We need a single-use cell strainer for labs that make cell suspensions from tissue. It sits in the mouth of a 50 mL conical tube, lets everything under 400 µm through and keeps the clumps. People will also plug several together as a cascade, coarse on top, and turn one over on a second tube to rinse back what it caught. The tubes are 29.3 mm outside with a bore anywhere from 27 to 28 mm, and it has to fit them either way up without sticking. Air must get out as liquid goes in, both ways up.

Openings should be 400 µm within 5%, with at least a third of the sieve face open. It must hold a 4 mL sample if it clogs, and 3 mL of rinse when reversed. Users press tissue through with a plunger up to 18 mm across, at up to 15 N. It may also be spun singly in its tube at 2,000 x g with a full sample on a blocked sieve. Keep it under 5 g and no more than 22 mm down into the tube. Gloved fingers need 15 mm to hold outside the tube, and strainers must sit side by side along the front row of a rack with 38 mm centres. A stack should go together by hand with under 20 N, not leak at the joints, and stay together when lifted.

It's packed sterile by gamma, 25 to 40 kGy, used at 4 to 40 °C, and gets wiped with 70% ethanol or isopropanol. Plan on 500,000 a year across all opening sizes, which people must tell apart at a glance. We're a normal lab plasticware firm: injection and blow moulding, a toolroom, welding, printing, clean assembly and packing, with outside suppliers for filter media, film, rubber, and machined or stamped parts.

---

**What the tube and the spin demand**

Both ends must enter a 27 mm bore, and each strainer must plug into the next. That fixes the order of diameters: tube, collar, socket, plug, sieve. Each must fit inside the one before, with 18 mm left for the plunger.

The spin is the heavy load. At 2,000 x g a 4 g strainer presses on the tube with 0.004 x 19,600 = 78 N, and 4 mL on a blocked sieve adds another 78 N. The plunger's 15 N is smaller but can act on one spot.

**One body that works both ways up**

A wide funnel above the tube would hold more, but it couldn't enter the second tube when reversed. So I use a flange between two tubular ends. The upper end is a collar 25.8 mm outside and 7.5 mm high, with a 23.1 mm socket. The lower end is a spigot 22.5 mm across at its tip, which plugs into that socket.

The sieve could sit level with the flange. The room above it would then be about π/4 x 22.9² x 8.4 = 3.5 mL, which is too little. At the end of the spigot it would leave no cup for rinsing. I put it 15.2 mm below the collar's rim, near the top of the spigot. That gives about 6.0 mL above (mean bore 22.5 mm, 15 mm deep) and 4.3 mL in the spigot when reversed. The body reaches 19 mm into the tube.

**Entering a loose tube without jamming**

The spigot has 2.1 mm a side in the closest tube, so it finds the mouth easily and drips clear of the wall. It's too loose to centre the strainer. A shoulder 25.9 mm across and 7 mm long does that, with 1.1 mm of play in a 27 mm bore. A 1.5 mm high cone below it leads it in.

A closer shoulder would centre better, but the user lifts by a tab at one side and tips the body. From its root to its rounded foot on the far side, a 26.2 mm shoulder would measure 26.98 mm, and with 0.2 mm of moulding scatter it could bind in a 27 mm bore. This one measures 26.69 mm, or 26.89 mm with that scatter. The corner between shoulder and flange is left sharp, so that a fillet can't hold the flange off a close tube.

**A flange that is also the handle**

The flange is a teardrop 33 mm wide, 49.5 mm long and 1.8 mm thick. Its narrow end reaches 33 mm from the axis, or 18 mm beyond a centred tube. In the spin this tab hangs as a cantilever. Its moment at the tube's edge is about 79 N·mm on a section modulus of 12.3 mm³, which gives 6.4 MPa against roughly 10 MPa at yield for low-density polyethylene.

**Letting the air out**

Ribs under the flange would make a vent, but they would carry the whole spin load. In a 28 mm bore the rim is only 0.65 mm wide, so three 2 mm ribs would see 156 / 3.9 = 40 MPa and crush.

I sink a groove in each face instead, 2.2 mm wide and 0.35 mm deep, from the collar to the tab's tip. The rest of the flange stays on the rim, at 156 / 57 = 2.7 MPa on average. The lower groove runs on down the shoulder, and the upper one along the collar to its rim. If either stopped at the flange, a body pushed fully toward the tab would shut its inner end. The tightest section there is about 0.65 mm².

**The sieve: woven, not moulded**

Moulding the openings would need some 770 pins of 0.4 mm, with melt crossing the face through ribs 0.2 mm wide. Woven PET filter cloth already holds the opening size, so I buy it as 24.7 mm discs with 0.4 mm openings and 0.2 mm thread. The weave is 44% open. Counting the closed band at its edge, 38% of the bare face is open. With 0.3 mm thread that would be 28%, which fails.

**Holding the cloth and sealing its edge**

Welding a disc in afterwards adds an operation to every strainer and leaves an edge to seal. I mould the housing round the disc. The outer 2.15 mm of cloth lies in the wall, where the plastic runs through about 290 whole openings and keys it. A 25 mm disc would have more of them, but would leave under 0.05 mm of plastic between its edge and the shoulder's groove.

The melt must not reach the sieve. Each mould core has a raised land that crushes a band of cloth 0.8 mm wide to 0.15 mm, less than one thread, and this dams the flow. Above the margin a sloping lip drains to the mesh.

The housing shrinks about 2% and the cloth doesn't, so the cloth can sag 20.4 x √(3 x 0.02 / 8) = 1.8 mm. That helps under load, because a sagging cloth pulls less on its edge. At the spin's 78 N the edge slope is about 0.35, so the inward pull is 220 N. Over 290 pegs, each sheared on two faces of 0.16 mm², that is 2.4 MPa.

**A joint that grips at the wet end**

A single 0.7° taper could both release from the mould and grip. But 0.2 mm of scatter in diameter would then move the point of contact by 0.1 / tan 0.7° = 8 mm. I keep 0.7° for clearance and add a 4° seat deep in the socket, where the same scatter moves it 1.4 mm.

The spigot's thin end is squeezed about 0.3 mm on diameter over the last 2.1 mm of travel. The seal is therefore at the bottom, with no slit above it open to the sample. The cone under the shoulder stops on the collar below, with the spigot 4.2 mm above the lower cloth. I estimate 13 N to join and 8 N to part, still to be tested.

**Material and mould**

Polypropylene is about five times as stiff, so the same squeeze would need some 65 N, and gamma embrittles common grades. Low-density polyethylene is soft enough for the joint and suits the dose. It is moulded near 200 °C, well under the 255 °C at which PET melts. It is coloured translucent green for 400 µm; other sizes get other colours.

The tool is a two-plate steel mould, parted at the middle of the flange, with two opposed cores and no slides. The long walls are drafted 0.7° or more along the pull, and the grooves open that way too. The flange's edge and the short land at the mesh are straight. The collar wall is 1.2 to 1.6 mm, thinning to 0.9 mm at its groove, and the spigot's runs from 1.15 mm down to 0.9 mm. The gate is at the tab's tip, away from wetted and sealing faces. At 25 s a shot, one cavity needs about 3,500 press hours a year. Core ends are changed with the cloth.

**Order of assembly**

1. A gripper drops a disc between three tapered pins in the lower half. The pins centre it and leave small notches at the shoulder's foot.
2. The mould shuts, and its lands crush the band.
3. Polyethylene fills the housing and freezes round the margin.
4. The strainer is pushed off by its flange, degated, inspected, packed and irradiated.

**Check against the brief**

- Openings 400 µm within 5%: bought to that limit; to be tested after moulding. A third open: met, 38%.
- 4 mL sample, 3 mL rinse: met, 6.0 and 4.3 mL.
- Plunger 18 mm across: met, 20.4 mm of bare cloth. 15 N: to be tested, chiefly for tearing at the crushed band.
- Tube fit both ways: met on size, 25.9 and 25.8 mm in 27 mm. Lifting by the tab: to be tested, as the spigot can touch the wall when tipped. The shoulder's diagonal clears the closest tube by 27 - 26.89 = 0.11 mm at the top of the moulding scatter.
- Depth in the tube 22 mm: met, 19 mm.
- Hold of 15 mm: met, 17 mm with the play taken up.
- 38 mm centres: met, at least 2.8 mm between flanges, with the tabs turned out of the row.
- Under 5 g: met, 4.1 cm³ x 0.92 + 0.07 g of cloth = 3.8 g.
- Air path: open for a cascade (see below); for a single strainer met both ways up, as each groove runs on into the tube and stays open with the body pushed fully toward the tab. Fast pouring is to be tested.
- 2,000 x g: to be tested, for the cloth's strength and for the housing at 40 °C, where the plastic is softer. The stresses worked out for the housing are under its yield at room temperature.
- Stack under 20 N: missed at the top of the moulding scatter, where 0.2 mm more squeeze gives about 13 x 0.5 / 0.3 = 22 N, and the plastic is stiffer still at 4 °C. The spigot's end and the seat must be held closer in size, or that end made thinner, before release. Tight and holding: to be tested. Grip varies with moulding scatter, and the groove leaves only 0.9 mm of wall at the collar's rim.
- Gamma and alcohols: materials suit; to be tested on packed parts.
- Told apart at a glance: not shown yet. Only the 400 µm green is chosen, and the other sizes' colours must be set against it.
- 500,000 a year: met if the 25 s cycle holds.

There are two trade-offs and, besides the stacking force, one open fault. The cloth isn't drum-tight. A stack must be parted by the flange on both sides of the collar, because pulling on the tab alone cocks the plug. The fault is that the sealed joint leaves air between two cloths no way out but through one of them, so wet cascades need a drainage test. A wetted opening can hold back 4 x 0.072 / 0.0004 = 720 Pa, while a full cup 15 mm deep presses with only about 150 Pa. If the air locks, each joint needs a vent, which isn't in the model yet.

design.py (build123d, millimetres) builds the pieces and their assembly, and ends with product, the parts list, where each made piece names the folder of its shop programs. Its other words: bodies: what moves as one, the first standing still; joins: how the copies of a body hold; order: each copy with the way it comes from, and how far; yearly: how many are made in a year; spec: the ratings, loads, sizes and flows of such a product.

FILE: design.py
"""Stackable, reversible 400 µm cell strainer for 50 mL conical tubes."""
import math

from build123d import *


# Collar: the sample cup and the socket for the next strainer; reversed, it hangs in the tube
COLLAR_D = 25.8
COLLAR_H = 7.5
SOCKET_D = 23.1
# Flange and grip tab: rests on the rim of a 50 mL tube (29.3 outside), either way up
FLANGE_R = 16.5
FLANGE_T = 1.8
TAB_R = 8.0
TAB_X = 25.0
# Vent grooves lead the tube's air over its rim
VENT_W = 2.2
VENT_DEPTH = 0.35
VENT_MOUTH_R = 1.0
# Shoulder: slip fit in the mouth of a 50 mL conical tube (bore 27 to 28)
SHOULDER_D = 25.9
SHOULDER_H = 7.0
STEP_H = 1.5  # the step under it is a cone, which leads into the tube and stops on the next collar
# Spigot: the outlet, and the plug for the socket of the strainer below
SPIGOT_D = 22.5  # at its end
SPIGOT_H = 10.5
STACK_GRIP = 0.3  # interference of the spigot's thin end, which holds and seals in a seat deep in the socket
SEAT_TAPER = 4.0  # degrees a side
SEAT_RUN_OUT = 1.0  # of the seat, past the seal
# Moulding
SHRINKAGE = 0.02
DRAFT = 0.7
EDGE_R = 0.25
LEAD_R = 0.5
ROOT_R = 0.2
# Mesh and its seat
MESH_DEPTH = 15.2  # from the collar's rim to the middle of the cloth
OPEN_D = 20.4  # the spigot's bore starts at this size
MESH_D = 24.7  # its margin lies in the wall
MESH_T = 0.35
PORE = 0.4
THREAD = 0.2
PINCH_W = 0.8  # the band round the open cloth that the mould's cores crush shut against the melt
PINCH_T = 0.75 * THREAD
KEY_EDGE = 0.05  # least cloth beside an opening of the margin
LIP_LAND = 0.3  # the lip over the margin slopes to the mesh and drains
LIP_RISE = 0.5
LIP_BLEND = 1.5
# Tapered pins of the mould centre the disc; each leaves a notch at the foot of the shoulder
PINS = 3
PIN_R = 0.9  # at the underside of the cloth
PIN_TAPER = 12.0  # degrees a side
PIN_PLAY = 0.1  # between pin and disc

# Levels above the middle of the mesh
RIM_Z = MESH_DEPTH
FLANGE_Z = RIM_Z - COLLAR_H - FLANGE_T / 2
STEP_Z = FLANGE_Z - FLANGE_T / 2 - SHOULDER_H
ROOT_Z = STEP_Z - STEP_H
END_Z = ROOT_Z - SPIGOT_H
LAND_Z = MESH_T / 2 + LIP_LAND
LIP_Z = LAND_Z + LIP_RISE
TIP_X = TAB_X + TAB_R
PITCH = PORE + THREAD
PORES_ACROSS = math.ceil(MESH_D / PITCH)
NEST_R = (MESH_D / 2 + PIN_PLAY) * (1 - SHRINKAGE)  # the floor of the pins' notches


def lean(height, degrees=DRAFT):
    return height * math.tan(math.radians(degrees))


STEP_R = SHOULDER_D / 2 - lean(FLANGE_Z - STEP_Z)
NECK_R = SPIGOT_D / 2 + lean(SPIGOT_H)
SIDE_ANGLE = math.degrees(math.asin((FLANGE_R - TAB_R) / TAB_X))
# Stacked, the step's cone lies on the rounded mouth of the socket, and the spigot seals just above its own rounded end
STACK_DEPTH = SPIGOT_H + STEP_H * (SOCKET_D / 2 + EDGE_R / 2 - NECK_R) / (STEP_R - NECK_R)
SEAL_DEPTH = STACK_DEPTH - LEAD_R
SEAL_R = (SPIGOT_D - STACK_GRIP) / 2
SEAT_H = (SOCKET_D / 2 - lean(SEAL_DEPTH) - SEAL_R) / (lean(1, SEAT_TAPER) - lean(1))


def seat(depth):
    """A point of the socket's seat, depth under the seal."""
    return SEAL_R - lean(depth, SEAT_TAPER), RIM_Z - SEAL_DEPTH - depth


def rings(part, z):
    """The round edges at one level, smallest first."""
    return part.edges().filter_by(GeomType.CIRCLE).filter_by(Plane.XY).filter_by_position(Axis.Z, z - 0.01, z + 0.01).sort_by(SortBy.RADIUS)


def flange():
    """The teardrop plate about z = 0, with a vent groove in each face."""
    web = FLANGE_T - 2 * VENT_DEPTH
    with BuildPart() as plate:
        with BuildSketch() as teardrop:
            with BuildLine():
                back = CenterArc((0, 0), FLANGE_R, 90 - SIDE_ANGLE, 180 + 2 * SIDE_ANGLE)
                tip = CenterArc((TAB_X, 0), TAB_R, SIDE_ANGLE - 90, 180 - 2 * SIDE_ANGLE)
                Line(back @ 1, tip @ 0)
                Line(tip @ 1, back @ 0)
            make_face()
        extrude(amount=web / 2)
        with BuildSketch(Plane.XY.offset(web / 2)) as skin:
            add(teardrop.sketch)
            Rectangle(TIP_X, VENT_W, align=(Align.MIN, Align.CENTER), mode=Mode.SUBTRACT)
            fillet(skin.vertices().sort_by(Axis.X)[-2:], VENT_MOUTH_R)
        extrude(amount=VENT_DEPTH)
        fillet(plate.edges().group_by(Axis.Z)[-1], EDGE_R)
        mirror(about=Plane.XY)
    return plate.part


def reach(place, corner):
    """How far from the axis an opening of the cloth has its middle (0), or its near or far corner."""
    return math.hypot(abs(place.position.X) + corner, abs(place.position.Y) + corner)


GRID = GridLocations(PITCH, PITCH, PORES_ACROSS, PORES_ACROSS).local_locations
OPEN_PORES = [place for place in GRID if reach(place, 0) < OPEN_D / 2 - PINCH_W]
MARGIN_PORES = [place for place in GRID if reach(place, -PORE / 2) > OPEN_D / 2 + KEY_EDGE and reach(place, PORE / 2) < NEST_R]


def shell():
    """The housing as the mould's steel shapes it."""
    with BuildPart() as body:
        with Locations((0, 0, FLANGE_Z)):
            add(flange())
        # Spigot, step, shoulder and collar
        with BuildSketch(Plane.XZ):
            Polygon((0, END_Z), (SPIGOT_D / 2, END_Z), (NECK_R, ROOT_Z), (STEP_R, STEP_Z), (SHOULDER_D / 2, FLANGE_Z),
                    (COLLAR_D / 2, FLANGE_Z), (COLLAR_D / 2 - lean(RIM_Z - FLANGE_Z), RIM_Z), (0, RIM_Z), align=None)
        revolve(axis=Axis.Z)
        # Outlet bore, lip, seat and socket
        seat_r, seat_z = seat(SEAT_RUN_OUT)
        with BuildSketch(Plane.XZ) as bore:
            Polygon((0, END_Z), (OPEN_D / 2 + lean(-END_Z), END_Z), (OPEN_D / 2, -MESH_T / 2), (OPEN_D / 2, LAND_Z),
                    (seat_r - lean(seat_z - LIP_Z), LIP_Z), (seat_r, seat_z), seat(-SEAT_H), (SOCKET_D / 2, RIM_Z), (0, RIM_Z), align=None)
            fillet(bore.vertices().group_by(Axis.Y)[3], LIP_BLEND)
        revolve(axis=Axis.Z, mode=Mode.SUBTRACT)
        # Lead-ins on collar, shoulder and spigot; broken edges at the mouths of the bore
        fillet([rings(body, z)[-1] for z in (RIM_Z, STEP_Z, END_Z)], LEAD_R)
        fillet([rings(body, z)[0] for z in (RIM_Z, END_Z)], EDGE_R)
        # Roots of spigot and collar; the shoulder's stays sharp, so that the flange seats on a close tube
        collar_root = [ring for ring in rings(body, FLANGE_Z + FLANGE_T / 2) if TAB_R < ring.radius < SHOULDER_D / 2]
        fillet([rings(body, ROOT_Z)[-1], *collar_root], ROOT_R)
        # The lower vent runs on down the shoulder, so that a close tube can't shut it
        with BuildSketch(Plane.XY.offset(ROOT_Z)):
            with Locations((STEP_R - VENT_DEPTH, 0)):
                Rectangle(VENT_W, VENT_W, align=(Align.MIN, Align.CENTER))
        extrude(amount=STEP_H + SHOULDER_H + VENT_DEPTH, taper=DRAFT, mode=Mode.SUBTRACT)
        # The upper vent runs on along the collar to its rim, for the tube in which the strainer is reversed
        with BuildSketch(Plane.XY.offset(RIM_Z)):
            with Locations((COLLAR_D / 2 - lean(RIM_Z - FLANGE_Z) - VENT_DEPTH, 0)):
                Rectangle(VENT_W, VENT_W, align=(Align.MIN, Align.CENTER))
        extrude(amount=-(COLLAR_H + VENT_DEPTH), taper=DRAFT, mode=Mode.SUBTRACT)
        # Notches of the centring pins, one of them in the vent
        foot_r = PIN_R + lean(-MESH_T / 2 - ROOT_Z, PIN_TAPER)
        with Locations((0, 0, ROOT_Z)), PolarLocations(NEST_R + PIN_R, PINS):
            Cone(foot_r, 0, foot_r / lean(1, PIN_TAPER), align=(Align.CENTER, Align.CENTER, Align.MIN), mode=Mode.SUBTRACT)
    return body.part


def make_housing():
    with BuildPart() as housing:
        add(shell())
        # The melt runs round and through the margin of the cloth and keys it in the wall
        Cylinder(MESH_D / 2, MESH_T, mode=Mode.SUBTRACT)
        with Locations(MARGIN_PORES):
            Box(PORE, PORE, MESH_T)
    return housing.part


def cloth():
    """The disc without its openings. It is bought plain; the band is drawn as the mould's cores leave it."""
    with BuildPart() as disc:
        Cylinder(MESH_D / 2, MESH_T)
        with BuildSketch(Plane.XY.offset(PINCH_T / 2), (-Plane.XY).offset(PINCH_T / 2)):
            Circle(OPEN_D / 2)
            Circle(OPEN_D / 2 - PINCH_W, mode=Mode.SUBTRACT)
        extrude(amount=MESH_T, mode=Mode.SUBTRACT)
    return disc.part


def make_mesh():
    # Woven cloth, 44% open: it is drawn flat with its threads in one plane, and of the margin only whole openings
    with BuildPart() as mesh:
        add(cloth())
        with Locations(OPEN_PORES + MARGIN_PORES):
            Box(PORE, PORE, 2 * MESH_T, mode=Mode.SUBTRACT)
    return mesh.part


HEEL = (FLANGE_R - EDGE_R, FLANGE_Z - FLANGE_T / 2 + EDGE_R)
TOE = (SPIGOT_D / 2 + lean(LEAD_R) - LEAD_R, END_Z + LEAD_R)
TILT = math.atan2(HEEL[0] - TOE[0], HEEL[1] - TOE[1]) - math.asin((LEAD_R - EDGE_R) / math.dist(HEEL, TOE))
CENTRE_Z = HEEL[0] * math.cos(TILT) - HEEL[1] * math.sin(TILT) + EDGE_R
POSE = Pos(0, 0, CENTRE_Z) * Rot(90 - math.degrees(TILT), 0, 0) * Rot(0, 0, -SIDE_ANGLE)

if __name__ == "__main__":
    assembly = Compound(children=[
        POSE * make_housing(),  # Housing-1
        POSE * make_mesh(),  # Mesh-1
    ])


def at(x, y, z):
    return list((POSE * Pos(x, y, z)).position)


UP = list(Plane(POSE).z_dir)
TAB = at(TAB_X, VENT_W, FLANGE_Z + FLANGE_T / 2)
PRESS = at(0, (FLANGE_R + SHOULDER_D / 2) / 2, FLANGE_Z + FLANGE_T / 2)  # on the flange, a finger each side of the collar
TUBE_TRAVEL = SPIGOT_H + STEP_H + SHOULDER_H
WEDGE = STACK_GRIP / 2 / lean(1, SEAT_TAPER)  # the last of the travel, in which the seat grips
PUSH_N, HOLD_N = 13, 8  # the seat squeezes the end of the spigot: modulus 250 MPa, friction 0.3
SLACK = OPEN_D * math.sqrt(3 * SHRINKAGE / 8)  # the housing shrinks round the cloth, which gives so far before it is taut
WEIGHT = 0.04
RCF = 2000
SAMPLE_N = 0.04  # 4 mL

product = {
    "name": "Cell strainer 400 µm for 50 mL tubes",
    "yearly": 500000,  # all mesh sizes: one mould, whose core ends are changed with the cloth
    "pieces": {
        "Housing": {"folder": "housing", "material": "LDPE", "finish": "#8cf01e plastic"},  # translucent green
        "Mesh": {"bought": "woven PET filter mesh disc, 400 µm, 24.7 mm", "material": "PET", "finish": "white plastic", "grams": 0.07},
    },
    "bodies": {"strainer": ["Housing-1", "Mesh-1"]},
    "joins": [["Housing-1", "Mesh-1", "overmould"]],
    "order": [{"put": ["Mesh-1"]}, {"put": ["Housing-1"], "from": UP, "travel": 30}],  # the housing is not pushed on but moulded round the mesh
    "spec": {
        "grams": 4,
        "mates": [],
        "wetted": ["Housing-1", "Mesh-1"],
        "meets": ["water", "ethanol"],
        "range_c": [4, 40],
        "rcf": RCF,
        # A pestle, and a full sample spun on a blinded cloth; in use the strainer stands upright in a tube
        "loads": [{"on": "Mesh-1", "newtons": newtons, "way": [-v for v in UP], "at": at(0, 0, MESH_T / 2)} for newtons in (15, SAMPLE_N * RCF)],
        "flows": [{"of": "water", "bar": 0, "in": at(0, 0, RIM_Z - 1), "out": at(0, 0, END_Z + 1), "bore": PORE}],  # by gravity, through some 800 openings
        "acts": [
            {"act": "set in tube", "mate": "tube 50", "from": 0, "to": TUBE_TRAVEL, "grip": "Housing-1", "at": TAB,
             "hold": "tube 50", "by": ["flange landing on the tube's rim"],
             "curve": [[0, -WEIGHT], [TUBE_TRAVEL - 0.1, -WEIGHT], [TUBE_TRAVEL, 2]], "source": "worked"},
            {"act": "stack on strainer", "mate": "cell strainer", "from": 0, "to": STACK_DEPTH, "grip": "Housing-1", "at": PRESS,
             "hold": "cell strainer", "by": ["end of the spigot wedging in the seat below", "step landing on the collar"],
             "curve": [[0, -WEIGHT], [STACK_DEPTH - WEDGE, -WEIGHT], [STACK_DEPTH - 0.1, PUSH_N], [STACK_DEPTH, 15]], "source": "worked"},
            {"act": "press with pestle", "mate": "pestle", "from": 0, "to": SLACK + 0.4, "grip": "Mesh-1", "at": at(0, 0, MESH_T / 2),
             "hold": "Housing-1", "by": ["tension in the cloth"],
             "curve": [[0, 0], [SLACK, 0.5], [SLACK + 0.2, 7], [SLACK + 0.4, 15]], "source": "worked"},
            {"act": "pull off stack", "mate": "cell strainer", "from": 0, "to": STACK_DEPTH, "grip": "Housing-1", "at": PRESS,
             "hold": "cell strainer", "by": ["friction of the spigot's end in the seat"],
             "curve": [[0, 0], [0.1, HOLD_N], [WEDGE, WEIGHT], [STACK_DEPTH, WEIGHT]], "source": "worked"},
            {"act": "lift from tube", "mate": "tube 50", "from": 0, "to": TUBE_TRAVEL, "grip": "Housing-1", "at": TAB,
             "hold": "tube 50", "by": ["weight"],
             "curve": [[0, WEIGHT], [TUBE_TRAVEL, WEIGHT]], "source": "worked"},
            {"act": "set reversed in second tube", "mate": "tube 50", "from": 0, "to": COLLAR_H, "grip": "Housing-1", "at": TAB,
             "hold": "tube 50", "by": ["flange landing on the tube's rim"],
             "curve": [[0, -WEIGHT], [COLLAR_H - 0.1, -WEIGHT], [COLLAR_H, 2]], "source": "worked"},
        ],
    },
}
